Subject: Small tracked robot base for our catalogue

Hello,

We sell robotics kits to schools, university labs and hobbyists. Customers ask for a small tracked tank chassis with suspension that carries their own battery and electronics. We expect to sell 1,000 a year, as a middle-priced product. It should look like a proper machine, with its workings in view.

It has to fit a storage tray 350 x 230 mm, with 130 mm of height, and weigh no more than 1.7 kg empty. It carries 1 kg. We need a mounting area of at least 120 x 80 mm for M3 screws, and boards and batteries up to 40 mm tall must sit below the top of the sides.

It runs indoors on dry vinyl, wood and thin carpet. We want 1 m/s on a level floor, turning on the spot, and 1 in 12 door ramps, all with the full load. The belly must clear objects 30 mm high, and each ground wheel should be able to rise 4 mm. On a flat floor a 2 g knock shouldn't bottom the suspension. If such a knock lands the whole machine on one ridge across the floor, nothing may bend.

Our driver board supplies 12 V through two channels of 3 A, each with a two-pole XH connector at 2.5 mm pitch. Customers add the battery, fuse and switch.

Schools do their own repairs, so the running gear must come apart with hand tools.

We assemble in house and have a small general workshop with printers, a mill and a lathe. Our usual subcontractors cover casting, sheet metal, plastics, turned parts, pressings, wire goods, woodwork and finishing.

Regards,
Purchasing

The designer's answer:

## What the loads come to

I allow 1.45 kg for the chassis. With 1 kg aboard it weighs 2.45 × 9.81 = 24 N.

- **Ramp:** 1 in 12 needs 24 / 12 = 2 N, plus track friction.
- **Knock on a flat floor:** 2 g is 48 N. Over eight wheels that averages 6 N each.
- **Knock on a ridge:** the same 48 N can land on one pair of wheels, so 24 N on each. This sizes the arms, axles and pivots.

## Main choices

| Question | Chosen | Alternative | Why it loses |
|---|---|---|---|
| Ground contact | Four wheels a side, 118.5 mm between end axles | Five at the same spacing, 158 mm | Turning on the spot needs 0.125 N·m a side, further above the motor's 0.1 rating |
| Sprocket | 22 teeth, 220 mm a turn | 18 teeth, 180 mm | 1.05 m/s unloaded leaves almost nothing for drag |
| Springing | Coil spring on a two-legged arm | Torsion bar, 50 mm long and about 1.4 mm thick | Strong enough, but needs eight anchors inside the hull and is awkward to replace |
| Sprocket support | On the gear motor's shaft | Own shaft in two bearings | Adds a housing, bearings and a second coupling a side |
| Hull | Flat plates with tabs | Folded tub | Hard 6061-T6 cracks in tight bends, so the whole tub would need softer sheet |

The turning figure assumes a friction of 0.5. The wheels stand on average 39.5 mm from the middle, so the resisting moment is 0.5 × 24 × 39.5 = 474 N·mm. Track centres are 160 mm apart, so each track pushes 3 N. At the sprocket's 35.1 mm pitch radius that is 0.104 N·m.

## Two motors set the width

Each motor is a bought 12 V unit with a 33 mm gearbox, giving 350 rpm and an estimated 0.1 N·m rated and 0.35 N·m stalled. From mounting face to solder tags it is 47 mm long. Two on one axis fit between side plates 108 mm apart, with 14 mm between their tags. Outside the plates, 43 mm tracks bring the width to 203 mm.

Unloaded speed is 220 × 350 / 60 = 1,283 mm/s. Rated pull is 0.1 / 0.0351 = 2.85 N a track, or 5.7 N in all. A stalled motor pulls 10 N.

The track's centre lies 23.5 mm beyond the gearbox boss. At stall the shaft's bending stress peaks where its flat begins, 22.5 mm from that centre: 10 × 22.5 / 10.7 = 21 MPa. Torque adds about 15 MPa of shear, 33 MPa combined; even mild steel yields above 200 MPa, so the shaft is safe. The gearbox's plain bush is the part that will wear; the maker must confirm its side load before release.

An aluminium coupling is locked on the shaft's flat by two set screws. Its own flats key both sprocket discs with their teeth in step. A cone washer and an M4 screw clamp the outer disc against the coupling's shoulder.

## Springs that fit beside the wheels

Each arm is 30 mm from pivot to axle and leans 17° forward at rest. A 13.5 mm leg above the pivot pulls the spring. With 0.8 mm wire, 3.8 mm mean diameter and 26 coils, the rate is 81,500 × 0.8⁴ / (8 × 3.8³ × 26) = 2.9 N/mm.

Fitted with 1.2 mm of stretch, the spring lets a wheel rise at about 5 N. At 20° of travel the wheel bears 13 N.

The front arm swings 30°, which lifts its wheel 8.2 mm. The other three stop at 20°, or 4.7 mm, because a wheel lifted alone would touch the one ahead at 21.6°. At 20° the rims are 0.6 mm apart. The stops are curved slots in the side plate, in which a sleeve on each spring screw runs.

The arm turns on a brass bush 4.25 mm long. The liner flange, arm and thrust washer together take 4 mm, so tightening the pivot screw leaves 0.25 mm of play. The flange and washer, both 12 mm across, carry the wheel's overhang.

In the ridge case, 24 N acts 22 mm from the arm's mid-plane, giving 528 N·mm. The long leg's narrowest section is 9.4 × 2 mm, so it sees 528 / 6.3 = 84 MPa. Beside the 8 mm pivot bore only 6 × 2 mm is left, which sees 528 / 4 = 132 MPa. At the side plate the moment is 24 × 24 = 576 N·mm. A 12 mm strip less the 4.2 mm pivot hole sees 111 MPa. 6061-T6 yields at about 240 MPa.

## A track that can be repaired link by link

A one-piece rubber belt has to be replaced whole. Here 69 moulded links a side, at 10 mm pitch, hinge on steel pins, and one link can be changed.

Each link has two windows for the sprocket's teeth and two horns that run between the wheel discs. The idler's axle slides 6 mm in its slot. That takes up about 11 mm of track, more than one link.

## Floor, sides and deck

The floor's underside is 40.9 mm up, and its screw heads hang 3 mm lower. The deck is 139.5 × 90 mm on 20 mm posts, which leaves room beneath for leads and plugs. The side plates rise 49 mm above it and stand about 4 mm higher than the tracks, which keeps wires out of them.

## Materials and processes at 1,000 a year

| Pieces | Material | Process | What it asks of the shape |
|---|---|---|---|
| Side plates, floor, deck, sprocket and idler discs | 2 mm 6061-T6 | Laser | Flat outlines; one side plate serves both hands |
| End walls | 2 mm 5052-H32 | Laser; front wall bent | Softer sheet for the bend and the staked tabs |
| Angle brackets | 1.5 mm stainless 304 | Laser, bent | Slotted legs |
| Arms (8,000), road wheel discs (16,000) | 2 mm 6061-T6 | Stamped | Accurate holes finished in a jig |
| Axles | Stainless 303 | Turned | Steps from one bar; milled spanner flats |
| Cones, couplings | 6061-T6 | Turned | Couplings then have their flats milled |
| Pivot bushes, stop sleeves | Brass C360 | Turned | Bush length held to 0.05 mm |
| Springs | Spring steel | Coiled | A closed eye at each end |
| Links (138,000) | PA6 | Moulded | Split on the pin plane; side cores for bores |
| Pins (138,000) | C10C steel | Cold headed | Head and thicker neck formed from wire |

Motors, 5 × 8 × 2.5 mm flanged bearings, pivot liners, thrust washers, standoffs, plugs and fasteners are bought.

## Wiring

A red and a black lead from each motor loop forward through the rear bay and under the deck's rear edge to an XH plug. A stalled motor takes about 2 A. The motors face opposite ways, so one runs reversed.

## Assembly and repair

1. Fit brackets and deck posts to the floor.
2. Build each side plate with its motor, arms, springs and idler axle.
3. Stake the end walls to the left plate and screw it to the floor. Add the right plate and stake it.
4. Slide on the wheels, build the sprockets on their couplings, then close and tension the tracks.
5. Lay the leads forward and screw down the deck.

Wheels, arms, springs and sprockets come off with hex keys, spanners and screwdrivers. A track pin is driven out with a punch. The staked end walls are permanent.

## Check against the brief

| Target | Verdict |
|---|---|
| 350 × 230 × 130 mm | Met: 318 × 203 × 114 mm with the idler fully forward |
| 1.7 kg empty | To be tested; estimate 1.45 kg |
| 1 kg load | To be tested with the knocks below |
| Mounting area, M3 | Met: 139.5 × 90 mm, slotted and drilled for M3 |
| 40 mm parts below the sides | Met: 49 mm |
| 1 m/s | To be tested; holds if total track drag stays under 4.4 N |
| Turn on the spot | To be tested; 0.104 N·m a side at a friction of 0.5, more on grippy carpet. That exceeds the estimated rating, so the maker must confirm the motor for short turns, or a stronger one is needed |
| 1 in 12 ramp | To be tested; 5.7 N rated pull leaves 3.7 N for friction |
| 30 mm belly clearance | Met: 37.9 mm under the screw heads, 33.2 mm with every arm at 20° |
| 4 mm wheel rise | Not yet met by the middle wheels; every arm allows 4.7 mm or more, but a middle wheel needs about 0.6 mm of slack track to rise that far. The 5 mm of sag allowed gives 0.3 mm, so it must grow to just over 7 mm |
| 2 g on a flat floor | To be tested; the rear arms should bottom near 3 g |
| 2 g on one ridge | To be tested; highest worked stress 132 MPa |
| Two-pole XH connectors | Met: one plug for each motor |
| 12 V, 3 A channels | To be tested; a stall should take about 2 A, but a sudden reversal at full speed could draw up to twice that, so the driver must ramp it |
| Repair with hand tools | Met for the running gear |
| Workings in view | Met: wheels, arms and springs sit outside the side plates |
| Middle price | Not costed; needs suppliers' quotes and your target price |

These weak spots stay open:

- The short footprint that eases turning lets the nose rear above about 0.2 N·m a side, so the driver must ramp its starts.
- Only friction damps the springs, and at rest every arm lies on its lower stop. If it bounces in trials, it needs dampers.
- The arms lead their pivots, so a level blow from the front pushes an arm onto its lower stop instead of lifting its wheel. The arms must trail, or that blow be worked out.
- Pivot play lets a wheel lean 1.2°; a shorter bush would cut it.
- The road wheels cross 4.4 mm windows in the links and dip about 0.16 mm at each, which will be heard; please say whether that suits a classroom.

design.py (build123d, millimetres) builds the pieces and their assembly, and ends with product, the parts list, where each made piece names the folder of its shop programs. Its other words: bodies: what moves as one, the first standing still; joins: how the copies of a body hold; joints: a tree, each at 0 in the pose drawn; stops: copies that meet at the end of a range; loops: pins that close a linkage; couples: gears, screws, belts and cables; springs: their two ends; cables: drawn only; order: each copy with the way it comes from, and how far; show: about six seconds of the product at work; carries: the load of its use; yearly: how many are made in a year; spec: the ratings, loads, sizes and flows of such a product; drives: what moves each axis; tools: tool points with their payload; tolerances: datums, sizes and fits that matter, by piece. Part 1 of 2:

FILE: design.py
"""Tracked tank chassis with sprung road wheels. The motors are at the rear (+x); the left side is -y."""
import math
from math import acos, atan2, cos, degrees, dist, hypot, pi, radians, sin, sqrt, tan

from build123d import *


# Sheet and screws
T = 2  # all aluminium plates, arms and discs
M3, M4 = 3, 4
M3_CLOSE, M3_CLEAR, M4_CLEAR = 3.2, 3.4, 4.3
TAP_DRILL, THREAD_PITCH = {M3: 2.5, M4: 3.3}, {M3: 0.5, M4: 0.7}
DRILL_PAST, DRILL_POINT = 1.2, 0.3  # beyond a thread's end; the point's height, in diameters
CAP_HEAD = {M3: (5.5, 2.5), M4: (7, 3)}  # ISO 4762: head diameter, key
PAN_HEAD_D, PAN_HEAD_H = 5.6, 2.4  # ISO 7045 M3
NUT_AF, NUT_H = 5.5, 2.4  # ISO 4032 M3
PIVOT_NUT_AF, PIVOT_NUT_H, PIVOT_HOLE = 7, 3.2, 4.2  # ISO 4032 M4 on each pivot, in place of a thread in the plate that would strip
WASHER_D, WASHER_T = 12, 1  # ISO 7093 M4
LOCK_WASHER = (4.1, 7, 1.2)  # DIN 7980 M4: bore, outside, thickness
SET_SCREW_L = 5  # ISO 4026 M3

# Track link: hinge A at its origin, hinge B one pitch along x, tread toward +z
LINKS, PITCH, TRACK_W = 69, 10, 43
KNUCKLE_R, KNUCKLE_PLAY, SIDE_PLAY = 1.9, 0.2, 0.2
A_BANDS = ((-17, -13.5), (-5.8, 5.8), (13.5, 17))
B_BANDS = ((-20.3, -17.2), (-13.3, -6), (6, 13.3), (17.2, 20.3))
CLEAT_H, CLEAT_TOP, CLEAT_FOOT = 3.3, 2.2, 3.9
SIPES, SIPE_W, SIPE_DEPTH, DIMPLE_D = ((3.9, 0), (10.5, 40)), 0.6, 0.3, 1  # grooves across the cleat's top: y, slant
RIB_Y, RIB_W, RIB_H = (2.7, 7.2, 12.5, 16.6), 0.8, 0.6
WINDOW_Y, WINDOW_L, WINDOW_W = 9.7, 4.4, 3.6
PAD_UNDER, PAD_OVER, PAD_RIM = 1.3, 0.5, 0.8
HORN_Y, HORN_H, HORN_FOOT, HORN_TIP = 7, 3, (4.2, 1.8), (2.6, 1.2)
PIN_D, PIN_L, PIN_HEAD_D, PIN_HEAD_H = 1.5, 40.4, 2.6, 0.6
A_BORE, B_BORE = 1.7, 1.55
A_SHIFT = (A_BORE - PIN_D) / 2  # bore A lies this far toward B, so that a taut track keeps the sprocket's pitch
KNURL_D, KNURL_L = 1.65, 3  # 0.1 tight in bore B before knurling, which raises the crests by 0.1 more
BEND_IN, BEND_OUT, CLOSING_LINK = 40, 14, 52

# Wheel cages
TRACK_Y = 80
POST_L, POST_AF = 17, 4.7
ROAD_D, ROAD_RIM_R, ROAD_HUB, ROAD_WINDOW, ROAD_POST_R, WINDOW_CORNER = 30, 11.5, 7.3, 7, 9, 1
IDLER_D, IDLER_RIM_R, IDLER_WINDOW, IDLER_POST_R = 62, 26, (16, 17), 16
TEETH, TOOTH_TIP_R, TOOTH_ROOT_W, TOOTH_TIP_W = 22, 37.6, 3.5, 2.5
SPROCKET_RIM_R, SPROCKET_WINDOW, SPROCKET_POST_R = 28, (18.8, 20), 17
BIG_HUB, NOTCH = 14, (5.5, 3.5, 3)  # the flats of the large hubs; their notch at mouth and floor, and its depth
PITCH_R = PITCH / 2 / sin(pi / TEETH)
TOOTH_ROOT_R = round(PITCH_R * cos(pi / TEETH) - KNUCKLE_R - 0.1, 1)
BEARING_BORE, BEARING_D, BEARING_W, FLANGE_D, FLANGE_W, RACE_D = 5, 8, 2.5, 9.2, 0.6, 6.4  # MF85ZZ
BEARING_SEAT = 7.99  # a light press, as the thin ring needs; the flanges hold the wheel along its axle
END_PLAY = 0.4
AXLE_D, AXLE_JOURNAL, AXLE_LAND_D, AXLE_LAND, AXLE_THREAD = 9, 4.98, 5.8, 0.4, 7.5  # seat and shoulder for MF85ZZ
IDLER_AXLE_D, IDLER_THREAD = 12, 9  # the idler's axle meets obstacles first, and has a wider foot and an M4 screw
AXLE_FLAT, AXLE_FLAT_L = 0.5, 5  # depth and length of two flats for a spanner
SMALL_CONE = (10.5, 7, 4.6, 5.8, 2.8)  # foot, top, height, counterbore and its depth
LARGE_CONE = (13.5, 8.8, 6, 7.4, 3.7)
CONE_RIM = 0.8

# Suspension
ARMS, ARM_PITCH = 4, 39.5
ARM_L, ARM_LEAN, ARM_SHORT = 30, 17, 13.5
ARM_TRAVEL = (30, 20, 20, 20)  # from the front; a following wheel would meet the one ahead at 21.6 degrees, so its slot ends 1.6 degrees sooner
ARM_BOSS_R, ARM_TIP_R, ARM_END_R = 7, 4, 6
ARM_WAIST, ARM_BELLY = (5, 7.5), (8.5, 23)  # half width, distance from the pivot
FLANGED_BUSH_BORE, FLANGED_BUSH_OD, FLANGED_BUSH_L = 6, 8, 4  # the pivot's liner, a flanged plain bush 6 x 8 x 4
FLANGED_BUSH_FLANGE, FLANGED_BUSH_T, FLANGED_BUSH_CH = 12, 1, 0.5  # its flange's diameter and thickness, and its lead-in
ARM_BORE = FLANGED_BUSH_OD  # reamed H7
THRUST_WASHER = (8.2, 12, 1)  # bore, outside, thickness
BUSH_D, BUSH_BORE, ARM_PLAY, BUSH_L_BAND = 5.9, 4.2, 0.25, 0.05  # the arm stays free on thick sheet, and leans on its thrust faces before its bore
ANCHOR = (-25, 20.5)  # the spring's fixed screw, from the pivot
STOP_D, STOP_L, STOP_DRIVER, STOP_PLAY = 5, 5, (1, 1.2), 0.6  # the sleeve on each spring screw; its driver slot's width and depth
SPRING_D, SPRING_WIRE, SPRING_COILS, SPRING_STRETCH = 4.6, 0.8, 26, 1.2  # 2.9 N/mm: a wheel rises from 5 N, and bears 13 N at 20 degrees
HOOK_ROOM = 5  # between arm and screw head

# Heights, from the floor up
ROAD_Z = CLEAT_H + KNUCKLE_R + ROAD_D / 2
PIVOT_Z = ROAD_Z + ARM_L * cos(radians(ARM_LEAN))
PIVOT_UP = 8  # above the hull's underside
HULL_Z = PIVOT_Z - PIVOT_UP
PIVOT_X = [(k - (ARMS - 1) / 2) * ARM_PITCH for k in range(ARMS)]
ROAD_X = [x - ARM_L * sin(radians(ARM_LEAN)) for x in PIVOT_X]

# Hull; heights count from its underside
HULL_W, HULL_H = 108, 73
TOP_HALF, TOP_CORNER, BULGE, KNEE, KEEL_HALF = 154, 1.5, (156.7, 57), (153, 37), 130
SIDE_SLOTS, SIDE_SLOT_UP, SIDE_SLOT_W = ((-103, -58), (-18.5, 21.5), (54.5, 94.5)), 58, 4
AXIS_UP, SPROCKET_X, IDLER_SLOT_X, IDLER_ADJUST = 30, 108.5, -121.5, 6
AXIS_Z = HULL_Z + AXIS_UP
TAB_PLAY, TAB_LEAD = 0.3, 0.5
STAKE_H, STAKE_OVER = 0.6, 0.6  # the head of a staked tab: its height, and its reach past each end of the slot
FLOOR_X, FLOOR_TABS, FLOOR_TAB_L = (-113, 130), (-70.5, 7.5, 85.5), 35
FLOOR_SLOT_X = (-85, 78)
# End plates: foot of the inner face (x, height), angle from level, length, tabs (from, to)
FRONT = ((-133.5, 17), 105, 48, ((6, 18), (29, 41)))
REAR = ((131, 6), 80, 68, ((10, 24), (40, 57)))
NOSE_L, NOSE_BEND, NOSE_R = 24, 40, 4  # the front wall's lower leg
LAMP_D, LAMP_Y, LAMP_UP = 8, 29, 34.5
FRONT_SLOT_Y, FRONT_SLOT_UP, FRONT_SLOT = 17.5, 38, (12, 4)
REAR_SLOT_Y, REAR_SLOT_UP, REAR_SLOT = 24.5, (21, 48), (23, 3)
BRACKET_X, BRACKET_LEG, BRACKET_W, BRACKET_T, BRACKET_R = (-100.5, 43.5), 27, 12, 1.5, 1.5
BRACKET_SLOT, BRACKET_SLOT_W, BRACKET_SCREW, BRACKET_CORNER = (9.5, 22), 3.5, 13.5, 2.5
DECK_X, DECK_W, DECK_POST_L = (-87.5, 52), 90, 20
DECK_SLOTS, RAIL_Y, RAIL_W = ((-74, -5), (22, 44.5)), 25.5, 3.2
DECK_WINDOW_X, DECK_WINDOW, DECK_WINDOW_CORNER = (-61.5, -17.5), (33.5, 14.5), 4.5
DECK_HOLES = ((-83, -11), (-32.5, -12), (7.5, 16.5), (7.5, -21.5), (-83, 39), (-73, 39), (-43, 39), (45, 39), (45, -39))
DECK_POST_X = (-71.5, 33.5)

# Gear motor 33GB-520 and its coupling
MOTOR_D, GEARBOX_L, CAN_D, CAN_L, END_CAP_L = 33, 19, 32.4, 20, 3
MOTOR_BOSS_D, MOTOR_BOSS_H, MOTOR_HOLES, MOTOR_THREAD = 10, 2.5, 26, 4.5
SHAFT_D, SHAFT_FLAT, SHAFT_L, SHAFT_FLAT_L = 5, 4.5, 14, 10.5
TAG_R, TAG_ANGLE, TAG_W, TAG_T, TAG_L, TAG_EYE = 11.5, 52, 3.5, 0.5, 5, 1.6
GEARBOX_NOTCH, CAP_NOTCH, CAP_NOTCH_ANGLE = (2.4, 10, 2.5), (4, 4, END_CAP_L), 45  # boxes centred on the rim
REAR_BEARING_D, REAR_BEARING_H, SHAFT_INSIDE = 9, 2, 14
HUB_D, HUB_L, HUB_BORE, HUB_DRILL, HUB_BORE_L, SET_SCREWS_AT = 14, 30.5, 5.02, 4.8, 10.4, (3.2, 8)
HUB_AF, HUB_FLAT_L = 12, 19.5  # flats that key the inner disc
STEM_D, STEM_AF, STEM_L, STEM_THREAD, STEM_PLAY, HUB_CHAMFER = 9, 7, 1.7, 11, 0.2, 0.3

# Motor leads: from the tags they loop forward, side by side, and dip under the deck
LEAD_D, LEAD_PITCH = 1.6, 3.2
RED_RUN = ((98, 2, 76), (92, 9, 85.5), (84, 20, 88), (69, 28, 79), (52, 25, 59), (36, 17, 51))
BLACK_RUN = ((106, 0, 85), (92, 1, 81), (72, 5, 69), (52, 10, 56), (36, 11, 47))
PLUG, PLUG_FLANGE, PLUG_POLES, PLUG_X, PLUG_Y = (7.5, 5.7, 4.1), (0.8, 7.3), 2.5, 14, (8, 17)  # JST XHP-2 plugs under the deck

# Across the hull, from its middle outward
PLATE_Y = HULL_W / 2 + T
ARM_Y = PLATE_Y + FLANGED_BUSH_T
SCREW_HEAD_Y = ARM_Y + T + HOOK_ROOM
SPRING_Y = SCREW_HEAD_Y - HOOK_ROOM / 2
CAGE_IN, CAGE_OUT = TRACK_Y - POST_L / 2 - T, TRACK_Y + POST_L / 2 + T
JOURNAL_L = CAGE_OUT - CAGE_IN + 2 * FLANGE_W + END_PLAY
JOURNAL_Y = TRACK_Y - JOURNAL_L / 2
ROAD_SHOULDER, IDLER_SHOULDER = JOURNAL_Y - ARM_Y - T, JOURNAL_Y - PLATE_Y
SPRING_SPAN = dist(ANCHOR, (0, ARM_SHORT))
SPRING_L = round(SPRING_SPAN + M3 + 2 * SPRING_WIRE, 1)  # over its hooks

UP = (Align.CENTER, Align.CENTER, Align.MIN)
DOWN = (Align.CENTER, Align.CENTER, Align.MAX)
FLIP = Rot(180, 0, 0)


def polar(r, angle, about=(0, 0)):
    return about[0] + r * cos(radians(angle)), about[1] + r * sin(radians(angle))


def end_plate_point(plate, along, out):
    """A point of an end plate in the side plate's outline: along it from its foot, and outward from its inner face."""
    foot, angle = plate[:2]
    return polar(out, angle + (90 if angle > 90 else -90), polar(along, angle, foot))


# Hull

ANCHOR_TAPS = [(x + ANCHOR[0], PIVOT_UP + ANCHOR[1]) for x in PIVOT_X]


def make_side_plate():
    with BuildPart() as plate:
        with BuildSketch() as outline:
            with BuildLine():
                Polyline((0, 0), (KEEL_HALF, 0), KNEE)
                ThreePointArc(KNEE, BULGE, (TOP_HALF, HULL_H))
                Line((TOP_HALF, HULL_H), (0, HULL_H))
                mirror(about=Plane.YZ)
            make_face()
            fillet(outline.vertices().group_by(Axis.Y)[-1].filter_by(lambda corner: abs(corner.X) > KEEL_HALF), TOP_CORNER)
            with Locations([(x, 0) for x in FLOOR_TABS]):
                Rectangle(FLOOR_TAB_L + 2 * TAB_PLAY, 2 * T, mode=Mode.SUBTRACT)
            for end in (FRONT, REAR):
                for start, stop in end[3]:
                    with Locations(end_plate_point(end, (start + stop) / 2, T / 2)):
                        Rectangle(stop - start + TAB_PLAY, T + TAB_PLAY, rotation=end[1], mode=Mode.SUBTRACT)
            for start, stop in SIDE_SLOTS:
                with Locations(((start + stop) / 2, SIDE_SLOT_UP)):
                    SlotOverall(stop - start, SIDE_SLOT_W, mode=Mode.SUBTRACT)
            # The stop sleeves run in these slots, whose ends stop the arms
            spare = degrees(STOP_PLAY / 2 / ARM_SHORT)
            for x, travel in zip(PIVOT_X, ARM_TRAVEL):
                with BuildLine(mode=Mode.PRIVATE) as swing:
                    CenterArc((0, 0), ARM_SHORT, 90 - travel + spare, travel - 2 * spare)
                with Locations((x, PIVOT_UP)):
                    SlotArc(swing.edge(), STOP_D + STOP_PLAY, mode=Mode.SUBTRACT)
                    Circle(PIVOT_HOLE / 2, mode=Mode.SUBTRACT)
            with Locations((IDLER_SLOT_X, AXIS_UP)):
                SlotCenterToCenter(IDLER_ADJUST, M4_CLEAR, mode=Mode.SUBTRACT)  # takes up more than one link's length of track
            with Locations((SPROCKET_X, AXIS_UP)):
                Circle(MOTOR_BOSS_D / 2 + 0.15, mode=Mode.SUBTRACT)
                with GridLocations(MOTOR_HOLES, 0, 2, 1):
                    Circle(M3_CLEAR / 2, mode=Mode.SUBTRACT)
            with Locations([(x, T + BRACKET_SCREW) for x in BRACKET_X]):
                Circle(M3_CLEAR / 2, mode=Mode.SUBTRACT)
        extrude(amount=T)
        with Locations(ANCHOR_TAPS):
            Hole(M3 / 2)
    return plate.part


def make_floor_plate():
    with BuildPart() as floor:
        with BuildSketch():
            with Locations((sum(FLOOR_X) / 2, 0)):
                Rectangle(FLOOR_X[1] - FLOOR_X[0], HULL_W)
            with Locations([(x, 0) for x in FLOOR_TABS]):
                Rectangle(FLOOR_TAB_L, HULL_W + 2 * T)
            with Locations([(sum(FLOOR_SLOT_X) / 2, side * RAIL_Y) for side in (-1, 1)]):
                SlotOverall(FLOOR_SLOT_X[1] - FLOOR_SLOT_X[0], RAIL_W, mode=Mode.SUBTRACT)
            with Locations([(x, side * (HULL_W / 2 - BRACKET_SCREW)) for x in BRACKET_X for side in (-1, 1)]):
                Circle(M3_CLEAR / 2, mode=Mode.SUBTRACT)
        extrude(amount=T)
    return floor.part


def tab_sketch(plate, staked):
    """An end plate's tabs; x runs up the plate from its foot, y across the hull. Staking swells a tab to its slot's length and spreads a head over the side plate."""
    with BuildSketch() as tabs:
        for start, stop in plate[3]:
            length = stop - start
            slot = length + TAB_PLAY
            head = slot + 2 * STAKE_OVER
            with Locations(((start + stop) / 2, 0)):
                if staked:
                    Rectangle(slot, 2 * PLATE_Y)
                    with GridLocations(0, 2 * PLATE_Y + STAKE_H, 1, 2):
                        Rectangle(head, STAKE_H)
                else:
                    Rectangle(length, 2 * (PLATE_Y + round((head * STAKE_H + TAB_PLAY * T + TAB_LEAD**2) / length, 2)))
        if not staked:
            chamfer(tabs.vertices(), TAB_LEAD)
    return tabs.sketch


def front_openings():
    with BuildSketch() as openings:
        with Locations((LAMP_UP, -LAMP_Y), (LAMP_UP, LAMP_Y)):
            Circle(LAMP_D / 2)
        with Locations((FRONT_SLOT_UP, -FRONT_SLOT_Y), (FRONT_SLOT_UP, FRONT_SLOT_Y)):
            SlotOverall(*FRONT_SLOT)
    return openings.sketch


def front_wall(staked):
    """The wall lies on z = 0, and the nose is bent up from it at the origin."""
    tabs, openings = tab_sketch(FRONT, staked), front_openings()
    inner, outer = (0, T), (-T * tan(radians(NOSE_BEND / 2)), 0)
    tip = polar(NOSE_L, 180 - NOSE_BEND, inner)
    with BuildPart() as wall:
        with BuildSketch(Plane.XZ) as section:
            Polygon(outer, (FRONT[2], 0), (FRONT[2], T), inner, tip, polar(T, -90 - NOSE_BEND, tip), align=None)
            fillet(section.vertices().sort_by_distance(inner)[0], NOSE_R)
            fillet(section.vertices().sort_by_distance(outer)[0], NOSE_R + T)
        extrude(amount=HULL_W / 2, both=True)
        extrude(tabs, amount=T)
        extrude(openings, amount=T, mode=Mode.SUBTRACT)
    return wall.part


def make_front_wall():
    return front_wall(staked=True)


def rear_wall(staked):
    tabs = tab_sketch(REAR, staked)
    with BuildPart() as wall:
        with BuildSketch():
            Rectangle(REAR[2], HULL_W, align=(Align.MIN, Align.CENTER))
            add(tabs)
            with Locations([(up, side * REAR_SLOT_Y) for up in REAR_SLOT_UP for side in (-1, 1)]):
                SlotOverall(*REAR_SLOT, rotation=90, mode=Mode.SUBTRACT)
        extrude(amount=T)
    return wall.part


def make_rear_wall():
    return rear_wall(staked=True)


def make_deck():
    with BuildSketch() as window:
        Rectangle(*DECK_WINDOW)
        chamfer(window.vertices(), DECK_WINDOW_CORNER)
    with BuildPart() as deck:
        with BuildSketch() as outline:
            with Locations((sum(DECK_X) / 2, 0)):
                Rectangle(DECK_X[1] - DECK_X[0], DECK_W)
            fillet(outline.vertices(), 1)
            with Locations([(x, 0) for x in DECK_WINDOW_X]):
                add(window.sketch, mode=Mode.SUBTRACT)
            for start, stop in DECK_SLOTS:
                with Locations([((start + stop) / 2, side * RAIL_Y) for side in (-1, 1)]):
                    SlotOverall(stop - start, RAIL_W, mode=Mode.SUBTRACT)
            with Locations(*DECK_HOLES):
                Circle(M3_CLOSE / 2, mode=Mode.SUBTRACT)
        extrude(amount=T)
    return deck.part


def make_angle_bracket():
    """The legs run along +x and +z from the outer corner."""
    with BuildPart() as bracket:
        with BuildSketch(Plane.XZ) as section:
            Rectangle(BRACKET_LEG, BRACKET_T, align=Align.MIN)
            Rectangle(BRACKET_T, BRACKET_LEG, align=Align.MIN)
            fillet(section.vertices().sort_by_distance((BRACKET_T, BRACKET_T, 0))[0], BRACKET_R)
            fillet(section.vertices().sort_by_distance((0, 0, 0))[0], BRACKET_R + BRACKET_T)
        extrude(amount=BRACKET_W / 2, both=True)
        tips = bracket.edges().filter_by(Axis.Z).group_by(Axis.X)[-1] + bracket.edges().filter_by(Axis.X).group_by(Axis.Z)[-1]
        fillet(tips, BRACKET_CORNER)
        with BuildSketch(Plane.XY, Plane.ZY):
            with Locations((sum(BRACKET_SLOT) / 2, 0)):
                SlotOverall(BRACKET_SLOT[1] - BRACKET_SLOT[0], BRACKET_SLOT_W)
        extrude(amount=BRACKET_T, both=True, mode=Mode.SUBTRACT)
    return bracket.part


# Suspension

ARM_SCREW_AT = polar(ARM_SHORT, 180 + ARM_LEAN)


def make_swing_arm():
    """The pivot is the origin, and the axle lies along +x."""
    with BuildPart() as arm:
        with BuildSketch():
            Circle(ARM_BOSS_R)
            # Short leg: tangents from the boss to the tip
            spread = degrees(acos((ARM_BOSS_R - ARM_TIP_R) / ARM_SHORT))
            left, right = 180 + ARM_LEAN + spread, 180 + ARM_LEAN - spread
            Polygon(polar(ARM_BOSS_R, right), polar(ARM_TIP_R, right, ARM_SCREW_AT), polar(ARM_TIP_R, left, ARM_SCREW_AT), polar(ARM_BOSS_R, left), align=None)
            with Locations(ARM_SCREW_AT):
                Circle(ARM_TIP_R)
            # Long leg: from the waist out to the belly, then tangents to its round end
            reach = (ARM_BELLY[1] - ARM_L, ARM_BELLY[0])
            touch = degrees(atan2(reach[1], reach[0]) - acos(ARM_END_R / hypot(*reach)))
            flare = (ARM_BELLY[0] - ARM_WAIST[0]) / (ARM_BELLY[1] - ARM_WAIST[1])
            edge = [(0, ARM_WAIST[0] - flare * ARM_WAIST[1]), ARM_BELLY[::-1], polar(ARM_END_R, touch, (ARM_L, 0))]
            Polygon(*[(x, -y) for x, y in edge], *edge[::-1], align=None)
            with Locations((ARM_L, 0)):
                Circle(ARM_END_R)
        extrude(amount=T)
        upright = arm.edges().filter_by(Axis.Z)
        fillet(upright.filter_by_position(Axis.X, ARM_BELLY[1] - 1, ARM_BELLY[1] + 1), 8)
        upright = arm.edges().filter_by(Axis.Z).filter_by(lambda e: abs(e.center().Y) > 1)
        fillet(upright.filter_by_position(Axis.X, ARM_BOSS_R / 2, ARM_BOSS_R), 2)
        Hole(ARM_BORE / 2)
        with Locations((ARM_L, 0)):
            Hole(M3_CLOSE / 2)
        with Locations(ARM_SCREW_AT):
            Hole(M3 / 2)
    return arm.part


BUSH_L = FLANGED_BUSH_L + ARM_PLAY  # longer than the arm's liner, so the screw can't clamp the arm


def make_pivot_bush():
    with BuildPart() as bush:
        Cylinder(BUSH_D / 2, BUSH_L, align=UP)
        chamfer(bush.edges().group_by(Axis.Z)[-1], 0.3)
        Hole(BUSH_BORE / 2)
    return bush.part


def make_stop_sleeve():
    """Tightened on the spring screw against the back of the arm: it locks the screw, and its smooth barrel meets the ends of the slot."""
    with BuildPart() as sleeve:
        Cylinder(STOP_D / 2, STOP_L, align=UP)
        chamfer(sleeve.edges().group_by(Axis.Z)[-1], 0.2)
        Hole(M3 / 2)
        Box(2 * STOP_D, *STOP_DRIVER, align=UP, mode=Mode.SUBTRACT)
    return sleeve.part


def make_spring():
    eye, inside = SPRING_D / 2, SPRING_D / 2 - SPRING_WIRE
    with BuildPart() as spring:
        Cylinder(SPRING_D / 2, SPRING_L, align=UP)
        Hole(inside)
        with Locations((0, 0, eye), (0, 0, SPRING_L - eye)):
            Cylinder(inside - 0.01, 2 * SPRING_D, rotation=(90, 0, 0), mode=Mode.SUBTRACT)
    return spring.part


# Wheels; a spoke and a post lie along +x

def window_sketch(rim_r, hub, inner, outer, notched):
    """One of a disc's three windows, on the -x side: between the rim and a flat of the hub."""
    shoulder = sqrt(rim_r**2 - outer**2)
    with BuildSketch() as window:
        with BuildLine():
            Polyline((-shoulder, -outer), (-hub, -inner), (-hub, inner), (-shoulder, outer))
            ThreePointArc((-shoulder, outer), (-rim_r, 0), (-shoulder, -outer))
        make_face()
        if notched:
            mouth, floor, depth = NOTCH
            Polygon((-hub, -mouth / 2), (depth - hub, -floor / 2), (depth - hub, floor / 2), (-hub, mouth / 2), align=None)
        else:
            fillet(window.vertices(), WINDOW_CORNER)
    return window.sketch


def make_road_wheel_disc():
    window = window_sketch(ROAD_RIM_R, ROAD_HUB, ROAD_WINDOW, ROAD_WINDOW, False)
    with BuildPart() as disc:
        with BuildSketch():
            Circle(ROAD_D / 2)
            with PolarLocations(0, 3):
                add(window, mode=Mode.SUBTRACT)
        extrude(amount=T)
        Hole(BEARING_SEAT / 2)
        with PolarLocations(ROAD_POST_R, 3):
            Hole(M3_CLOSE / 2)
    return disc.part


def make_idler_disc():
    window = window_sketch(IDLER_RIM_R, BIG_HUB, *IDLER_WINDOW, True)
    with BuildPart() as disc:
        with BuildSketch():
            Circle(IDLER_D / 2)
            with PolarLocations(0, 3):
                add(window, mode=Mode.SUBTRACT)
        extrude(amount=T)
        Hole(BEARING_SEAT / 2)
        with PolarLocations(IDLER_POST_R, 3):
            Hole(M3_CLOSE / 2)
    return disc.part


def sprocket_disc(centre_hole):
    window = window_sketch(SPROCKET_RIM_R, BIG_HUB, *SPROCKET_WINDOW, True)
    foot = sqrt(TOOTH_ROOT_R**2 - (TOOTH_ROOT_W / 2) ** 2)
    with BuildSketch() as tooth:
        Polygon((foot, -TOOTH_ROOT_W / 2), (TOOTH_TIP_R, -TOOTH_TIP_W / 2), (TOOTH_TIP_R, TOOTH_TIP_W / 2), (foot, TOOTH_ROOT_W / 2), align=None)
    with BuildPart() as disc:
        with BuildSketch():
            Circle(TOOTH_ROOT_R)
            with PolarLocations(0, TEETH):
                add(tooth.sketch)
            with PolarLocations(0, 3):
                add(window, mode=Mode.SUBTRACT)
            add(centre_hole, mode=Mode.SUBTRACT)
        extrude(amount=T)
        with PolarLocations(SPROCKET_POST_R, 3):
            Hole(M3_CLOSE / 2)
    return disc.part


def keyhole(d, flats):
    """Fits two flats of the coupling, which lie along a tooth's line: the discs go on only with their teeth in step"""
    with BuildSketch() as hole:
        Circle((d + STEM_PLAY) / 2)
        Rectangle(2 * d, flats + STEM_PLAY, mode=Mode.INTERSECT)
    return hole.sketch


def make_inner_sprocket_disc():
    return sprocket_disc(keyhole(HUB_D, HUB_AF))


def make_outer_sprocket_disc():
    return sprocket_disc(keyhole(STEM_D, STEM_AF))


def blind_hole(d, depth, drill):
    """A tapped or reamed hole down from z = 0, with the drill's overrun and point."""
    with BuildPart(mode=Mode.PRIVATE) as hole:
        Cylinder(d / 2, depth, align=DOWN)
        Cylinder(drill / 2, depth + DRILL_PAST, align=DOWN)
        with Locations((0, 0, -depth - DRILL_PAST)):
            Cone(0, drill / 2, DRILL_POINT * drill, align=DOWN)
    return hole.part


def axle(shoulder, foot, screw, depth):
    """Stepped axle, tapped at both ends; the land touches only the bearing's inner ring"""
    foot_thread, hub_thread = blind_hole(screw, depth, TAP_DRILL[screw]), blind_hole(M3, AXLE_THREAD, TAP_DRILL[M3])
    with BuildPart() as shaft:
        Cylinder(foot / 2, shoulder - AXLE_LAND, align=UP)
        Cylinder(AXLE_LAND_D / 2, shoulder, align=UP)
        Cylinder(AXLE_JOURNAL / 2, shoulder + JOURNAL_L, align=UP)
        chamfer(shaft.edges().group_by(Axis.Z)[-1], 0.3)
        with GridLocations(0, 2 * (foot - AXLE_FLAT), 1, 2):
            Box(foot, foot, AXLE_FLAT_L, align=UP, mode=Mode.SUBTRACT)
        with Locations(FLIP):
            add(foot_thread, mode=Mode.SUBTRACT)
        with Locations((0, 0, shoulder + JOURNAL_L)):
            add(hub_thread, mode=Mode.SUBTRACT)
    return shaft.part


ROAD_AXLE, IDLER_AXLE = (ROAD_SHOULDER, AXLE_D, M3, AXLE_THREAD), (IDLER_SHOULDER, IDLER_AXLE_D, M4, IDLER_THREAD)


def make_road_axle():
    return axle(*ROAD_AXLE)


def make_idler_axle():
    return axle(*IDLER_AXLE)


def cone_washer(sizes, bore, land):
    foot, top, height, pocket, depth = sizes
    with BuildPart() as cone:
        with BuildSketch(Plane.XZ):
            Polygon((0, land), (foot / 2, land), (foot / 2, land + CONE_RIM), (top / 2, height), (0, height), align=None)
        revolve(axis=Axis.Z)
        if land:
            Cylinder(AXLE_LAND_D / 2, land, align=UP)  # touches only the bearing's inner ring
        with Locations((0, 0, height)):
            CounterBoreHole(bore / 2, pocket / 2, depth)
    return cone.part


def make_small_cone():
    return cone_washer(SMALL_CONE, M3_CLOSE, AXLE_LAND)


def make_large_cone():
    return cone_washer(LARGE_CONE, M4_CLEAR, 0)


def make_coupling():
    """The set screws come from +y, onto the shaft's flat. The stem is shorter than the outer disc is thick, so the cone clamps the disc on the shoulder."""
    bore, thread = blind_hole(HUB_BORE, HUB_BORE_L, HUB_DRILL), blind_hole(M4, STEM_THREAD, TAP_DRILL[M4])
    with BuildPart() as coupling:
        Cylinder(HUB_D / 2, HUB_L, align=UP)
        Cylinder(STEM_D / 2, HUB_L + STEM_L, align=UP)
        chamfer(coupling.edges().group_by(Axis.Z)[-1], HUB_CHAMFER)
        chamfer(coupling.edges().filter_by(GeomType.CIRCLE).filter_by_position(Axis.Z, HUB_L, HUB_L).sort_by(SortBy.RADIUS)[-1], HUB_CHAMFER)
        with Locations([(0, side * (STEM_AF + STEM_D) / 2, HUB_L) for side in (-1, 1)]):
            Box(STEM_D, STEM_D, STEM_L, align=UP, mode=Mode.SUBTRACT)
        with Locations([(0, side * (HUB_AF + HUB_D) / 2, HUB_L) for side in (-1, 1)]):
            Box(HUB_D, HUB_D, HUB_FLAT_L, align=DOWN, mode=Mode.SUBTRACT)
        with Locations(FLIP):
            add(bore, mode=Mode.SUBTRACT)
        with Locations((0, 0, HUB_L + STEM_L)):
            add(thread, mode=Mode.SUBTRACT)
        with Locations([(0, 0, z) for z in SET_SCREWS_AT]):
            Cylinder(M3 / 2, HUB_D, rotation=(-90, 0, 0), align=UP, mode=Mode.SUBTRACT)
    return coupling.part


# Track

POCKET_R = KNUCKLE_R + KNUCKLE_PLAY
CLEAT_HALF, KNUCKLES_HALF = A_BANDS[-1][1], B_BANDS[-1][1]


def across(y):
    """A sketch plane in a link at y; sketches on it extrude toward -y."""
    return Plane.XZ.offset(-y)


def knuckle_pocket():
    """The room under the cleat for the knuckle of the link before."""
    with BuildSketch() as pocket:
        Circle(POCKET_R)
        Rectangle(POCKET_R, 2 * POCKET_R, align=(Align.MAX, Align.CENTER))
        Rectangle(2 * POCKET_R, POCKET_R, align=(Align.CENTER, Align.MAX))
    return pocket.sketch


def make_track_link():
    pocket = knuckle_pocket()
    with BuildPart() as link:
        with BuildSketch(across(CLEAT_HALF)):  # hinge A, the cleat over it, and the shoe
            Circle(KNUCKLE_R)
            Rectangle(PITCH - POCKET_R, KNUCKLE_R, align=(Align.MIN, Align.MAX))
            Polygon((-KNUCKLE_R, 0), (CLEAT_FOOT, 0), (CLEAT_TOP / 2, CLEAT_H), (-CLEAT_TOP / 2, CLEAT_H), (-KNUCKLE_R, 1), align=None)
        extrude(amount=2 * CLEAT_HALF)
        with BuildSketch(*[across(side * y + RIB_W / 2) for y in RIB_Y for side in (-1, 1)]):
            Polygon((CLEAT_FOOT, 0), (PITCH - POCKET_R, 0), (PITCH - POCKET_R, RIB_H), (CLEAT_FOOT + RIB_H / 2, RIB_H), (CLEAT_TOP / 2 + RIB_H + 0.2, CLEAT_H - 0.4), (CLEAT_TOP / 2, CLEAT_H), align=None)
        extrude(amount=RIB_W)
        with BuildSketch(Plane.XY.offset(CLEAT_H)):  # the tread's grooves and centre dimple
            Circle(DIMPLE_D / 2)
            with Locations([Location((0, side * y), side * slant) for y, slant in SIPES for side in (-1, 1)]):
                Rectangle(2 * CLEAT_TOP, SIPE_W)
        extrude(amount=-SIPE_DEPTH, mode=Mode.SUBTRACT)
        for start, stop in B_BANDS[1:3]:
            with BuildSketch(across(stop + SIDE_PLAY)):
                add(pocket)
            extrude(amount=stop - start + 2 * SIDE_PLAY, mode=Mode.SUBTRACT)
        pad_l, pad_w = PITCH - 2 * POCKET_R, TRACK_W / 2 - CLEAT_HALF
        with Locations([(PITCH / 2, side * (CLEAT_HALF + pad_w / 2), -PAD_UNDER) for side in (-1, 1)]):  # edge pads
            Box(pad_l, pad_w, PAD_UNDER + PAD_OVER, align=UP)
            with Locations((0, 0, PAD_UNDER)):
                Box(pad_l - 2 * PAD_RIM, pad_w - 2 * PAD_RIM, PAD_OVER, align=UP, mode=Mode.SUBTRACT)
        for start, stop in B_BANDS:  # hinge B
            under = KNUCKLE_R if abs(start + stop) < 2 * CLEAT_HALF else PAD_UNDER
            with BuildSketch(across(stop)):
                with Locations((PITCH, 0)):
                    Circle(KNUCKLE_R)
                    Rectangle(POCKET_R, under, align=Align.MAX)
            extrude(amount=stop - start)
        for side in (-1, 1):  # guide horns, which run between the discs
            for z, size in ((-KNUCKLE_R, HORN_FOOT), (-KNUCKLE_R - HORN_H, HORN_TIP)):
                with BuildSketch(Plane((PITCH / 2, side * HORN_Y, z))):
                    Rectangle(*size)
            loft()
        with Locations((PITCH / 2, -WINDOW_Y), (PITCH / 2, WINDOW_Y)):
            Box(WINDOW_L, WINDOW_W, 2 * CLEAT_H, mode=Mode.SUBTRACT)
        with BuildSketch(Plane.XZ):
            with Locations((A_SHIFT, 0)):
                Circle(A_BORE / 2)
            with Locations((PITCH, 0)):
                Circle(B_BORE / 2)
        extrude(amount=TRACK_W / 2, both=True, mode=Mode.SUBTRACT)
    return link.part


def make_track_pin():
    with BuildPart() as pin:
        Cylinder(PIN_HEAD_D / 2, PIN_HEAD_H, align=UP)
        fillet(pin.edges().group_by(Axis.Z)[-1], 0.3)
        Cylinder(KNURL_D / 2, KNURL_L, align=DOWN)
        Cylinder(PIN_D / 2, PIN_L, align=DOWN)
        chamfer(pin.edges().group_by(Axis.Z)[0], 0.3)
    return pin.part


# Bought parts

def cap_screw(d, length):
    head, key = CAP_HEAD[d]
    with BuildPart() as screw:
        Cylinder(head / 2, d, align=UP)
        chamfer(screw.edges().group_by(Axis.Z)[-1], d / 10)
        Cylinder(d / 2, length, align=DOWN)
        chamfer(screw.edges().group_by(Axis.Z)[0], 0.12 * d)
        with BuildSketch(Plane.XY.offset(d)):
            RegularPolygon(key / 2, 6, major_radius=False)
        extrude(amount=-0.55 * d, mode=Mode.SUBTRACT)
    return screw.part


def make_deck_screw():
    with BuildPart() as screw:
        Cylinder(PAN_HEAD_D / 2, PAN_HEAD_H, align=UP)
        fillet(screw.edges().group_by(Axis.Z)[-1], 1.3)
        Cylinder(M3 / 2, 8, align=DOWN)
        with Locations((0, 0, PAN_HEAD_H)):
            Box(3, 0.7, 1.4, align=DOWN, mode=Mode.SUBTRACT)
            Box(0.7, 3, 1.4, align=DOWN, mode=Mode.SUBTRACT)
    return screw.part


def make_set_screw():
    with BuildPart() as screw:
        Cylinder(M3 / 2, SET_SCREW_L, align=DOWN)
        chamfer(screw.edges().group_by(Axis.Z)[0], 0.36)
        with BuildSketch():
            RegularPolygon(0.75, 6, major_radius=False)
        extrude(amount=-2, mode=Mode.SUBTRACT)
    return screw.part


def hexagon(flats, length, thread=M3):
    """A nut or standoff, threaded right through."""
    with BuildPart() as body:
        with BuildSketch():
            RegularPolygon(flats / 2, 6, major_radius=False, rotation=30)
        extrude(amount=length)
        Hole(thread / 2)
    return body.part


def flat_ring(bore, outside, thickness):
    """A washer."""
    with BuildPart() as washer:
        Cylinder(outside / 2, thickness, align=UP)
        Hole(bore / 2)
    return washer.part


def make_flanged_bush_bush():
    with BuildPart() as bush:
        with Locations((0, 0, FLANGED_BUSH_T - FLANGED_BUSH_L)):
            Cylinder(FLANGED_BUSH_OD / 2, FLANGED_BUSH_L, align=(Align.CENTER, Align.CENTER, Align.MIN))
        chamfer(bush.edges().filter_by(GeomType.CIRCLE).sort_by(Axis.Z)[0], FLANGED_BUSH_CH, FLANGED_BUSH_CH * math.tan(math.radians(30)), reference=bush.faces().filter_by(GeomType.CYLINDER)[0])
        Cylinder(FLANGED_BUSH_FLANGE / 2, FLANGED_BUSH_T, align=(Align.CENTER, Align.CENTER, Align.MIN))
        Cylinder(FLANGED_BUSH_BORE / 2, 3 * FLANGED_BUSH_L, mode=Mode.SUBTRACT)
        rims = bush.edges().filter_by(GeomType.CIRCLE)
        chamfer(rims.group_by(Axis.Z)[-1].sort_by(SortBy.RADIUS)[0], 0.3 * FLANGED_BUSH_T)
        fillet(rims.group_by(Axis.Z)[-1].sort_by(SortBy.RADIUS)[-1], 0.2 * FLANGED_BUSH_T)
    return bush.part


def make_bearing_outer():
    """The flange lies below z = 0, where it seats on the disc."""
    with BuildPart() as ring:
        Cylinder(FLANGE_D / 2, FLANGE_W, align=DOWN)
        Cylinder(BEARING_D / 2, BEARING_W - FLANGE_W, align=UP)
        Hole(RACE_D / 2 + 0.03)
    return ring.part


def make_bearing_inner():
    with BuildPart() as ring:
        with Locations((0, 0, -FLANGE_W)):
            Cylinder(RACE_D / 2, BEARING_W, align=UP)
        Hole(BEARING_BORE / 2)
    return ring.part


MOTOR_BACK = GEARBOX_L + CAN_L + END_CAP_L


def make_gearbox():
    """The face that seats lies on z = 0, and the shaft points to +z."""
    with BuildPart() as gearbox:
        Cylinder(MOTOR_D / 2, GEARBOX_L, align=DOWN)
        chamfer(gearbox.edges().filter_by(GeomType.CIRCLE), 0.6)
        with PolarLocations(MOTOR_D / 2, 2):
            Box(*GEARBOX_NOTCH, align=DOWN, mode=Mode.SUBTRACT)
        Cylinder(MOTOR_BOSS_D / 2, MOTOR_BOSS_H, align=UP)
        Cylinder(SHAFT_D / 2 + 0.03, 2 * SHAFT_INSIDE, mode=Mode.SUBTRACT)
        with GridLocations(MOTOR_HOLES, 0, 2, 1):
            Cylinder(M3 / 2, MOTOR_THREAD, align=DOWN, mode=Mode.SUBTRACT)
    return gearbox.part


def make_motor():
    with BuildPart() as motor:
        with Locations((0, 0, -GEARBOX_L)):
            Cylinder(CAN_D / 2, CAN_L, align=DOWN)
        with Locations((0, 0, -GEARBOX_L - CAN_L)), PolarLocations(TAG_R, 2):  # solder tags
            Box(TAG_T, TAG_W, END_CAP_L + TAG_L, align=DOWN)
            with Locations((0, 0, TAG_EYE - END_CAP_L - TAG_L)):
                Cylinder(TAG_EYE / 2, 2 * TAG_T, rotation=(0, 90, 0), mode=Mode.SUBTRACT)
    return motor.part


def make_motor_end_cap():
    with BuildPart() as cap:
        with Locations((0, 0, -GEARBOX_L - CAN_L)):
            Cylinder(CAN_D / 2, END_CAP_L, align=DOWN)
        chamfer(cap.edges().group_by(Axis.Z)[0], 0.5)
        with Locations((0, 0, -MOTOR_BACK)):
            Cylinder(REAR_BEARING_D / 2, REAR_BEARING_H, align=DOWN)
            with PolarLocations(TAG_R, 2):
                Box(TAG_T, TAG_W, END_CAP_L, align=UP, mode=Mode.SUBTRACT)
            with PolarLocations(CAN_D / 2, 4, CAP_NOTCH_ANGLE):  # the can is crimped into these
                Box(*CAP_NOTCH, align=UP, mode=Mode.SUBTRACT)
    return cap.part


def make_motor_shaft():
    with BuildPart() as shaft:
        with Locations((0, 0, SHAFT_L)):
            Cylinder(SHAFT_D / 2, SHAFT_L + SHAFT_INSIDE - 0.1, align=DOWN)
        chamfer(shaft.edges().group_by(Axis.Z)[-1], 0.4)
        with Locations((0, SHAFT_FLAT, SHAFT_L)):
            Box(SHAFT_D, SHAFT_D, SHAFT_FLAT_L, align=DOWN, mode=Mode.SUBTRACT)
    return shaft.part


def make_lead_plug():
    with BuildPart() as plug:
        Box(*PLUG, align=UP)
        with Locations(((PLUG[0] - PLUG_FLANGE[0]) / 2, 0)):
            Box(*PLUG_FLANGE, PLUG[2], align=UP)
        with Locations((0, -1.9, PLUG[2]), (0, 1.9, PLUG[2])):
            Box(PLUG[0] - 2, 0.8, 0.6, align=UP)  # keys
        with Locations([(-PLUG[0] / 2, y, PLUG[2] / 2) for y in (-PLUG_POLES / 2, PLUG_POLES / 2)]):
            Box(8, 1, 1, mode=Mode.SUBTRACT)  # sockets
    return plug.part


# The track's run: clockwise seen from the left, round circles (x, z, radius); a negative radius bends it inward

SAG, SAG_R = 1, 1500
CORNER_R, CORNER_OUT = 15, 4.5  # the link under an end wheel lies flat, so the run turns up half a pitch beyond it
GROUND_Z = CLEAT_H


def track_circles(idler_x, belly):
    idler_r = hypot(IDLER_D / 2 + KNUCKLE_R, PITCH / 2)
    top = AXIS_Z + (idler_r + PITCH_R) / 2 - SAG
    return [(SPROCKET_X, AXIS_Z, PITCH_R),
            (ROAD_X[-1] + CORNER_OUT, GROUND_Z + CORNER_R, CORNER_R),
            (ROAD_X[0] - CORNER_OUT - belly, GROUND_Z + CORNER_R, CORNER_R),
            (idler_x, AXIS_Z, idler_r),
            ((idler_x + SPROCKET_X) / 2, top + SAG_R, -SAG_R)]


def track_line(circles):
    """The closed line of the pins, as a function of the distance from the sprocket's rearmost point."""
    normals = []
    for (x0, z0, r0), (x1, z1, r1) in zip(circles, circles[1:] + circles[:1]):
        normals.append(atan2(z1 - z0, x1 - x0) + acos((r0 - r1) / hypot(x1 - x0, z1 - z0)))
    stretches = []  # start, heading, curvature, length
    for k, (x, z, r) in enumerate(circles):
        enter, leave = normals[k - 1], normals[k]
        sweep = (enter - leave if r > 0 else leave - enter) % (2 * pi)
        x1, z1, r1 = circles[(k + 1) % len(circles)]
        start, end = polar(r, degrees(leave), (x, z)), polar(r1, degrees(leave), (x1, z1))
        stretches += [(polar(r, degrees(enter), (x, z)), enter - pi / 2, 1 / r, abs(r) * sweep), (start, leave - pi / 2, 0, dist(start, end))]
    whole = sum(stretch[3] for stretch in stretches)

    def point(s):
        s = (s + PITCH_R * (normals[-1] % (2 * pi))) % whole
        for start, heading, curvature, length in stretches:
            if s <= length:
                break
            s -= length
        chord = 2 * sin(s * curvature / 2) / curvature if curvature else s
        return polar(chord, degrees(heading - s * curvature / 2), start)

    return point, whole


def solve(miss, low, high):
    """Where a rising function is zero."""
    for _ in range(32):
        middle = (low + high) / 2
        low, high = (low, middle) if miss(middle) > 0 else (middle, high)
    return middle


def lay_pins(idler_x, belly, first):
    """The pins, a pitch apart from the first one's angle on the sprocket, and by how much the last overruns the first."""
    point, whole = track_line(track_circles(idler_x, belly))
    marks = [-PITCH_R * radians(first)]
    for _ in range(LINKS):
        here = point(marks[-1])
        marks.append(solve(lambda s: dist(here, point(s)) - PITCH, marks[-1] + PITCH - 0.1, marks[-1] + PITCH + 0.3))
    return [point(s) for s in marks[:-1]], marks[-1] - marks[0] - whole


# Where everything sits

SIDES = {"left": -1, "right": 1}
TOOTH = 360 / TEETH
SPOKE = {"sprocket": (-1, -1 + 9 * TOOTH), "idler": (172, 21), "road": ((55, 88, 82, 75), (95, 78, 88, 98))}  # left, right
FIRST_PIN = SPOKE["sprocket"][0] - 2.5 * TOOTH
IDLER_X = solve(lambda x: lay_pins(x, 0, FIRST_PIN)[1], IDLER_SLOT_X - 6, IDLER_SLOT_X + 6)  # slid until the track is snug
PINS = lay_pins(IDLER_X, 0, FIRST_PIN)[0]


def hinge_bends(part):
    """How far each hinge is bent inward, once the track has run forward by that part of a pitch."""
    first = FIRST_PIN + part * TOOTH
    pins = lay_pins(IDLER_X, solve(lambda belly: -lay_pins(IDLER_X, belly, first)[1], -3, 3), first)[0]
    headings = [degrees(atan2(b[1] - a[1], b[0] - a[0])) for a, b in zip(pins, pins[1:] + pins[:1])]
    return [(headings[k - 1] - headings[k] + 180) % 360 - 180 for k in range(LINKS)]


STEPS = 4  # to a pitch
BENDS = [hinge_bends(step / STEPS) for step in range(STEPS)]


def outward(side, x, y, z, angle=0):
    """A place y out from the middle on that side; its z points outward, and its x is turned up from +x by the angle."""
    return Location(Plane((x, side * y, z), x_dir=(cos(radians(angle)), 0, sin(radians(angle))), z_dir=(0, side, 0)))


def upright(side, x, y, z, angle=0):
    """The same for a flat piece that lies alike on both sides, with its inner face at y."""
    return outward(-1, x, y if side < 0 else -y - T, z, angle)


def end_plate_place(plate):
    x, up = end_plate_point(plate, 0, T if plate[1] > 90 else 0)
    along = polar(1, plate[1])
    return Location(Plane((x, 0, HULL_Z + up), x_dir=(along[0], 0, along[1]), z_dir=(along[1], 0, -along[0])))


def link_place(side, k):
    (x0, z0), (x1, z1) = PINS[k], PINS[(k + 1) % LINKS]
    return Location(Plane((x0, side * TRACK_Y, z0), x_dir=(x1 - x0, 0, z1 - z0), z_dir=(z0 - z1, 0, x1 - x0)))


def spring_ends(side, x):
    return Vector(x + ANCHOR[0], side * SPRING_Y, PIVOT_Z + ANCHOR[1]), Vector(x, side * SPRING_Y, PIVOT_Z + ARM_SHORT)


def spring_place(side, x):
    fixed, moving = spring_ends(side, x)
    return Location(Plane(fixed, x_dir=(moving - fixed).cross(Vector(0, 1, 0)), z_dir=moving - fixed)) * Pos(0, 0, (SPRING_SPAN - SPRING_L) / 2)


def lift(z):
    return Pos(0, 0, z)

STATIONS = [(side, x) for side in SIDES.values() for x in PIVOT_X]
BRACKETS = [Pos(x, side * HULL_W / 2, HULL_Z + T) * Rot(0, 0, -90 * side) for side in SIDES.values() for x in BRACKET_X]
BRACKET_BOLTS = [b * seat for b in BRACKETS for seat in (Pos(BRACKET_SCREW, 0, 0), Pos(0, 0, BRACKET_SCREW) * Rot(0, 90, 0))]
DECK_POSTS = [Pos(x, side * RAIL_Y, HULL_Z + T) for side in SIDES.values() for x in DECK_POST_X]
GEARBOXES = [outward(side, SPROCKET_X, HULL_W / 2, AXIS_Z) for side in SIDES.values()]
MOTORS = [outward(side, SPROCKET_X, HULL_W / 2, AXIS_Z, TAG_ANGLE) for side in SIDES.values()]
# Cages, from their middle planes: eight road wheels, two idlers, two sprockets
ROAD_CAGES = [outward(side, x, TRACK_Y, ROAD_Z, angle) for side, angles in zip(SIDES.values(), SPOKE["road"]) for x, angle in zip(ROAD_X, angles)]
IDLER_CAGES = [outward(side, IDLER_X, TRACK_Y, AXIS_Z, angle) for side, angle in zip(SIDES.values(), SPOKE["idler"])]
SPROCKET_CAGES = [outward(side, SPROCKET_X, TRACK_Y, AXIS_Z, angle) for side, angle in zip(SIDES.values(), SPOKE["sprocket"])]
FREE_CAGES = ROAD_CAGES + IDLER_CAGES
IDLER_SEATS = [cage * lift(HULL_W / 2 - TRACK_Y) * FLIP for cage in IDLER_CAGES]
POSTS = [cage * Rot(0, 0, turn) * Pos(r, 0) for cages, r in ((ROAD_CAGES, ROAD_POST_R), (IDLER_CAGES, IDLER_POST_R), (SPROCKET_CAGES, SPROCKET_POST_R))
         for cage in cages for turn in (0, 120, 240)]
DISCS = (lift(-POST_L / 2 - T), lift(POST_L / 2))
CAGE_FACES = (FLIP * lift(POST_L / 2 + T), lift(POST_L / 2 + T))
COUPLINGS = [cage * lift(POST_L / 2 - HUB_L) for cage in SPROCKET_CAGES]

if __name__ == "__main__":
    side_plate, bracket, arm, bush, spring = make_side_plate(), make_angle_bracket(), make_swing_arm(), make_pivot_bush(), make_spring()
    road_disc, idler_disc, inner_disc, outer_disc = make_road_wheel_disc(), make_idler_disc(), make_inner_sprocket_disc(), make_outer_sprocket_disc()
    road_axle, idler_axle, small_cone, large_cone, coupling = make_road_axle(), make_idler_axle(), make_small_cone(), make_large_cone(), make_coupling()
    link, pin = make_track_link(), make_track_pin()
    gearbox, can, end_cap, shaft, plug = make_gearbox(), make_motor(), make_motor_end_cap(), make_motor_shaft(), make_lead_plug()
    outer_ring, inner_ring, set_screw, deck_screw = make_bearing_outer(), make_bearing_inner(), make_set_screw(), make_deck_screw()
    liner, stop_sleeve = make_flanged_bush_bush(), make_stop_sleeve()
    washer, thrust_washer, lock_washer = flat_ring(M4_CLEAR, WASHER_D, WASHER_T), flat_ring(*THRUST_WASHER), flat_ring(*LOCK_WASHER)
    nut, post, deck_post = hexagon(NUT_AF, NUT_H), hexagon(POST_AF, POST_L), hexagon(NUT_AF, DECK_POST_L)
    pivot_nut = hexagon(PIVOT_NUT_AF, PIVOT_NUT_H, M4)
    m3x5, m3x8, m3x10, m3x16, m4x12 = cap_screw(M3, 5), cap_screw(M3, 8), cap_screw(M3, 10), cap_screw(M3, 16), cap_screw(M4, 12)
    assembly = Compound(children=[
        lift(HULL_Z) * make_floor_plate(),  # Floor plate-1
        *[upright(side, 0, HULL_W / 2, HULL_Z) * side_plate for side in SIDES.values()],  # Side plate
        end_plate_place(FRONT) * make_front_wall(),  # Front wall-1
        end_plate_place(REAR) * make_rear_wall(),  # Rear wall-1
        *[at * bracket for at in BRACKETS],  # Angle bracket
        *[at * lift(-T) * FLIP * m3x8 for at in BRACKET_BOLTS],  # Bracket screw, thread lock
        *[at * lift(BRACKET_T) * nut for at in BRACKET_BOLTS],  # Bracket nut
        *[at * deck_post for at in DECK_POSTS],  # Deck post
        lift(HULL_Z + T + DECK_POST_L) * make_deck(),  # Deck-1
        *[at * end * deck_screw for at in DECK_POSTS for end in (lift(-T) * FLIP, lift(DECK_POST_L + T))],  # Deck screw
        *[at * gearbox for at in GEARBOXES],  # Gearbox
        *[at * can for at in MOTORS],  # Motor
        *[at * end_cap for at in MOTORS],  # Motor end cap
        *[at * lift(HULL_W / 2 - TRACK_Y) * shaft for at in SPROCKET_CAGES],  # Motor shaft
        *[at * Pos(x, 0, T) * m3x5 for at in GEARBOXES for x in (-MOTOR_HOLES / 2, MOTOR_HOLES / 2)],  # Motor screw, thread lock
        *[Pos(PLUG_X, y, HULL_Z + T) * plug for y in PLUG_Y],  # Lead plug
        *[at * coupling for at in COUPLINGS],  # Coupling
        *[at * Pos(0, SHAFT_FLAT - SHAFT_D / 2 + SET_SCREW_L, z) * Rot(-90, 0, 0) * set_screw for at in COUPLINGS for z in SET_SCREWS_AT],  # Set screw, thread lock
        *[upright(side, x, ARM_Y, PIVOT_Z, -90 - ARM_LEAN) * arm for side, x in STATIONS],  # Swing arm
        *[outward(side, x, ARM_Y, PIVOT_Z) * FLIP * liner for side, x in STATIONS],  # Pivot liner
        *[outward(side, x, ARM_Y + T, PIVOT_Z) * thrust_washer for side, x in STATIONS],  # Thrust washer
        *[outward(side, x, PLATE_Y, PIVOT_Z) * bush for side, x in STATIONS],  # Pivot bush
        *[outward(side, x, PLATE_Y + BUSH_L, PIVOT_Z) * washer for side, x in STATIONS],  # Pivot washer
        *[outward(side, x, PLATE_Y + BUSH_L + WASHER_T, PIVOT_Z) * m4x12 for side, x in STATIONS],  # Pivot screw, thread lock
        *[outward(side, x, HULL_W / 2, PIVOT_Z) * FLIP * pivot_nut for side, x in STATIONS],  # Pivot nut
        *[outward(side, x, SCREW_HEAD_Y, PIVOT_Z + ARM_SHORT) * m3x10 for side, x in STATIONS],  # Spring screw, thread lock
        *[outward(side, x, ARM_Y - STOP_L, PIVOT_Z + ARM_SHORT) * stop_sleeve for side, x in STATIONS],  # Stop sleeve
        *[outward(side, x + ANCHOR[0], SCREW_HEAD_Y, PIVOT_Z + ANCHOR[1]) * m3x16 for side, x in STATIONS],  # Anchor screw
        *[outward(side, x + ANCHOR[0], PLATE_Y, PIVOT_Z + ANCHOR[1]) * nut for side, x in STATIONS],  # Anchor nut
        *[spring_place(side, x) * spring for side, x in STATIONS],  # Spring
        *[at * lift(ARM_Y + T - TRACK_Y) * road_axle for at in ROAD_CAGES],  # Road axle
        *[at * lift(PLATE_Y - TRACK_Y) * idler_axle for at in IDLER_CAGES],  # Idler axle
        *[at * lift(ARM_Y - TRACK_Y) * FLIP * m3x8 for at in ROAD_CAGES],  # Axle screw, thread lock
        *[at * washer for at in IDLER_SEATS],  # Idler washer
        *[at * lift(WASHER_T) * lock_washer for at in IDLER_SEATS],  # Idler lock washer
        *[at * lift(WASHER_T + LOCK_WASHER[2]) * m4x12 for at in IDLER_SEATS],  # Idler screw
        *[at * disc * road_disc for at in ROAD_CAGES for disc in DISCS],  # Road wheel disc
        *[at * disc * idler_disc for at in IDLER_CAGES for disc in DISCS],  # Idler disc
        *[at * DISCS[0] * inner_disc for at in SPROCKET_CAGES],  # Inner sprocket disc
        *[at * DISCS[1] * outer_disc for at in SPROCKET_CAGES],  # Outer sprocket disc
        *[at * lift(-POST_L / 2) * post for at in POSTS],  # Wheel post
        *[at * face * m3x8 for at in POSTS for face in CAGE_FACES],  # Disc screw, thread lock
        *[at * face * FLIP * outer_ring for at in FREE_CAGES for face in CAGE_FACES],  # Bearing outer ring
        *[at * face * FLIP * inner_ring for at in FREE_CAGES for face in CAGE_FACES],  # Bearing inner ring
        *[at * lift(JOURNAL_L / 2) * small_cone for at in FREE_CAGES],  # Small cone
        *[at * lift(JOURNAL_L / 2 + SMALL_CONE[2] - SMALL_CONE[4]) * m3x8 for at in FREE_CAGES],  # Hub screw, thread lock
        *[at * CAGE_FACES[1] * large_cone for at in SPROCKET_CAGES],  # Large cone
        *[at * CAGE_FACES[1] * lift(LARGE_CONE[2] - LARGE_CONE[4]) * m4x12 for at in SPROCKET_CAGES],  # Sprocket screw, thread lock
        *[link_place(side, k) * link for side in SIDES.values() for k in range(LINKS)],  # Track link
        *[outward(side, x, TRACK_Y + KNUCKLES_HALF, z) * pin for side in SIDES.values() for x, z in PINS[1:] + PINS[:1]],  # Track pin
    ])

# The product; M3 screws are tightened to 0.6 N m and M4 to 1.5 N m, and spring and anchor screws are run in to a gauge and locked by their sleeves and nuts

BLACK, BRIGHT, BLUE = "#26282c anodised", "aluminium", "#1430c8 anodised"
SHEET = BAR = "aluminium 6061-T6"
FORMED_SHEET = "aluminium 5052-H32"
MOTOR = "gear motor 33GB-520, 33 mm spur gearbox 19:1, 12 V, 350 rpm, 0.35 N m at stall"
PAYLOAD_KG = 1
BEARING = "flanged ball bearing MF85ZZ 5x8x2.5"


def made(name, material, finish, *threads, **more):
    return {name: {"folder": name.lower().replace(" ", "_"), "material": material, "finish": finish, **({"threads": list(threads)} if threads else {}), **more}}


def tapped(start, stop):
    return {"male": False, "d": M3, "pitch": THREAD_PITCH[M3], "from": list(start), "to": list(stop)}


def standoff(flats, length, grams):
    return {"bought": f"hexagon standoff M3 x {length}, female-female, {flats} across flats, brass", "material": "brass", "finish": "brass", "grams": grams,
            "threads": [tapped((0, 0, 0), (0, 0, length))]}


PIECES = {
    **made("Floor plate", SHEET, BLACK), **made("Deck", SHEET, BLACK),
    **made("Side plate", SHEET, BLACK, *[tapped((*at, 0), (*at, T)) for at in ANCHOR_TAPS]),
    **made("Front wall", FORMED_SHEET, BLACK, set=True), **made("Rear wall", FORMED_SHEET, BLACK, set=True),
    **made("Angle bracket", "stainless steel 304", "stainless steel"),
    **made("Swing arm", SHEET, BLACK, tapped((*ARM_SCREW_AT, 0), (*ARM_SCREW_AT, T))),
    **made("Pivot bush", "brass C360", "brass"), **made("Spring", "spring steel", "blackened steel"),
    **made("Stop sleeve", "brass C360", "nickel", tapped((0, 0, 0), (0, 0, STOP_L))),
    **made("Road wheel disc", SHEET, BRIGHT), **made("Idler disc", SHEET, BRIGHT),
    **made("Inner sprocket disc", SHEET, BRIGHT), **made("Outer sprocket disc", SHEET, BRIGHT),
    **made("Road axle", "stainless steel 303", "stainless steel"), **made("Idler axle", "stainless steel 303", "stainless steel"),
    **made("Small cone", BAR, BLUE), **made("Large cone", BAR, BLUE), **made("Coupling", BAR, BRIGHT),
    **made("Track link", "PA6", "#2c2e35 plastic"), **made("Track pin", "cold-heading steel C10C", "blackened steel"),
    "Gearbox": {"bought": MOTOR, "material": "zinc", "finish": "#8e9296 zinc", "grams": 42,
                "threads": [tapped((x, 0, 0), (x, 0, -MOTOR_THREAD)) for x in (-MOTOR_HOLES / 2, MOTOR_HOLES / 2)]},
    "Motor": {"bought": MOTOR, "material": "steel", "finish": "stainless steel", "grams": 50},
    "Motor end cap": {"bought": MOTOR, "material": "PA6", "finish": "black plastic", "grams": 3},
    "Motor shaft": {"bought": MOTOR, "material": "steel", "finish": "steel", "grams": 5},
    "Lead plug": {"bought": "JST XH plug, 2 poles, keyed, 3 A, on its leads", "material": "PA6", "finish": "white plastic", "grams": 0.3},
    "Bearing outer ring": {"bought": BEARING, "material": "steel", "finish": "steel", "grams": 0.3},
    "Bearing inner ring": {"bought": BEARING, "material": "steel", "finish": "steel", "grams": 0.2},
    "Wheel post": standoff(POST_AF, POST_L, 1.9), "Deck post": standoff(NUT_AF, DECK_POST_L, 3.4),
    **{name: {"bought": "ISO4762 M3x8", "finish": "stainless steel"} for name in ("Bracket screw, thread lock", "Axle screw, thread lock", "Disc screw, thread lock", "Hub screw, thread lock")},
    **{name: {"bought": "ISO4762 M4x12", "finish": "stainless steel"} for name in ("Pivot screw, thread lock", "Sprocket screw, thread lock", "Idler screw")},
    "Motor screw, thread lock": {"bought": "ISO4762 M3x5", "finish": "stainless steel"},
    "Spring screw, thread lock": {"bought": "ISO4762 M3x10", "finish": "stainless steel"},
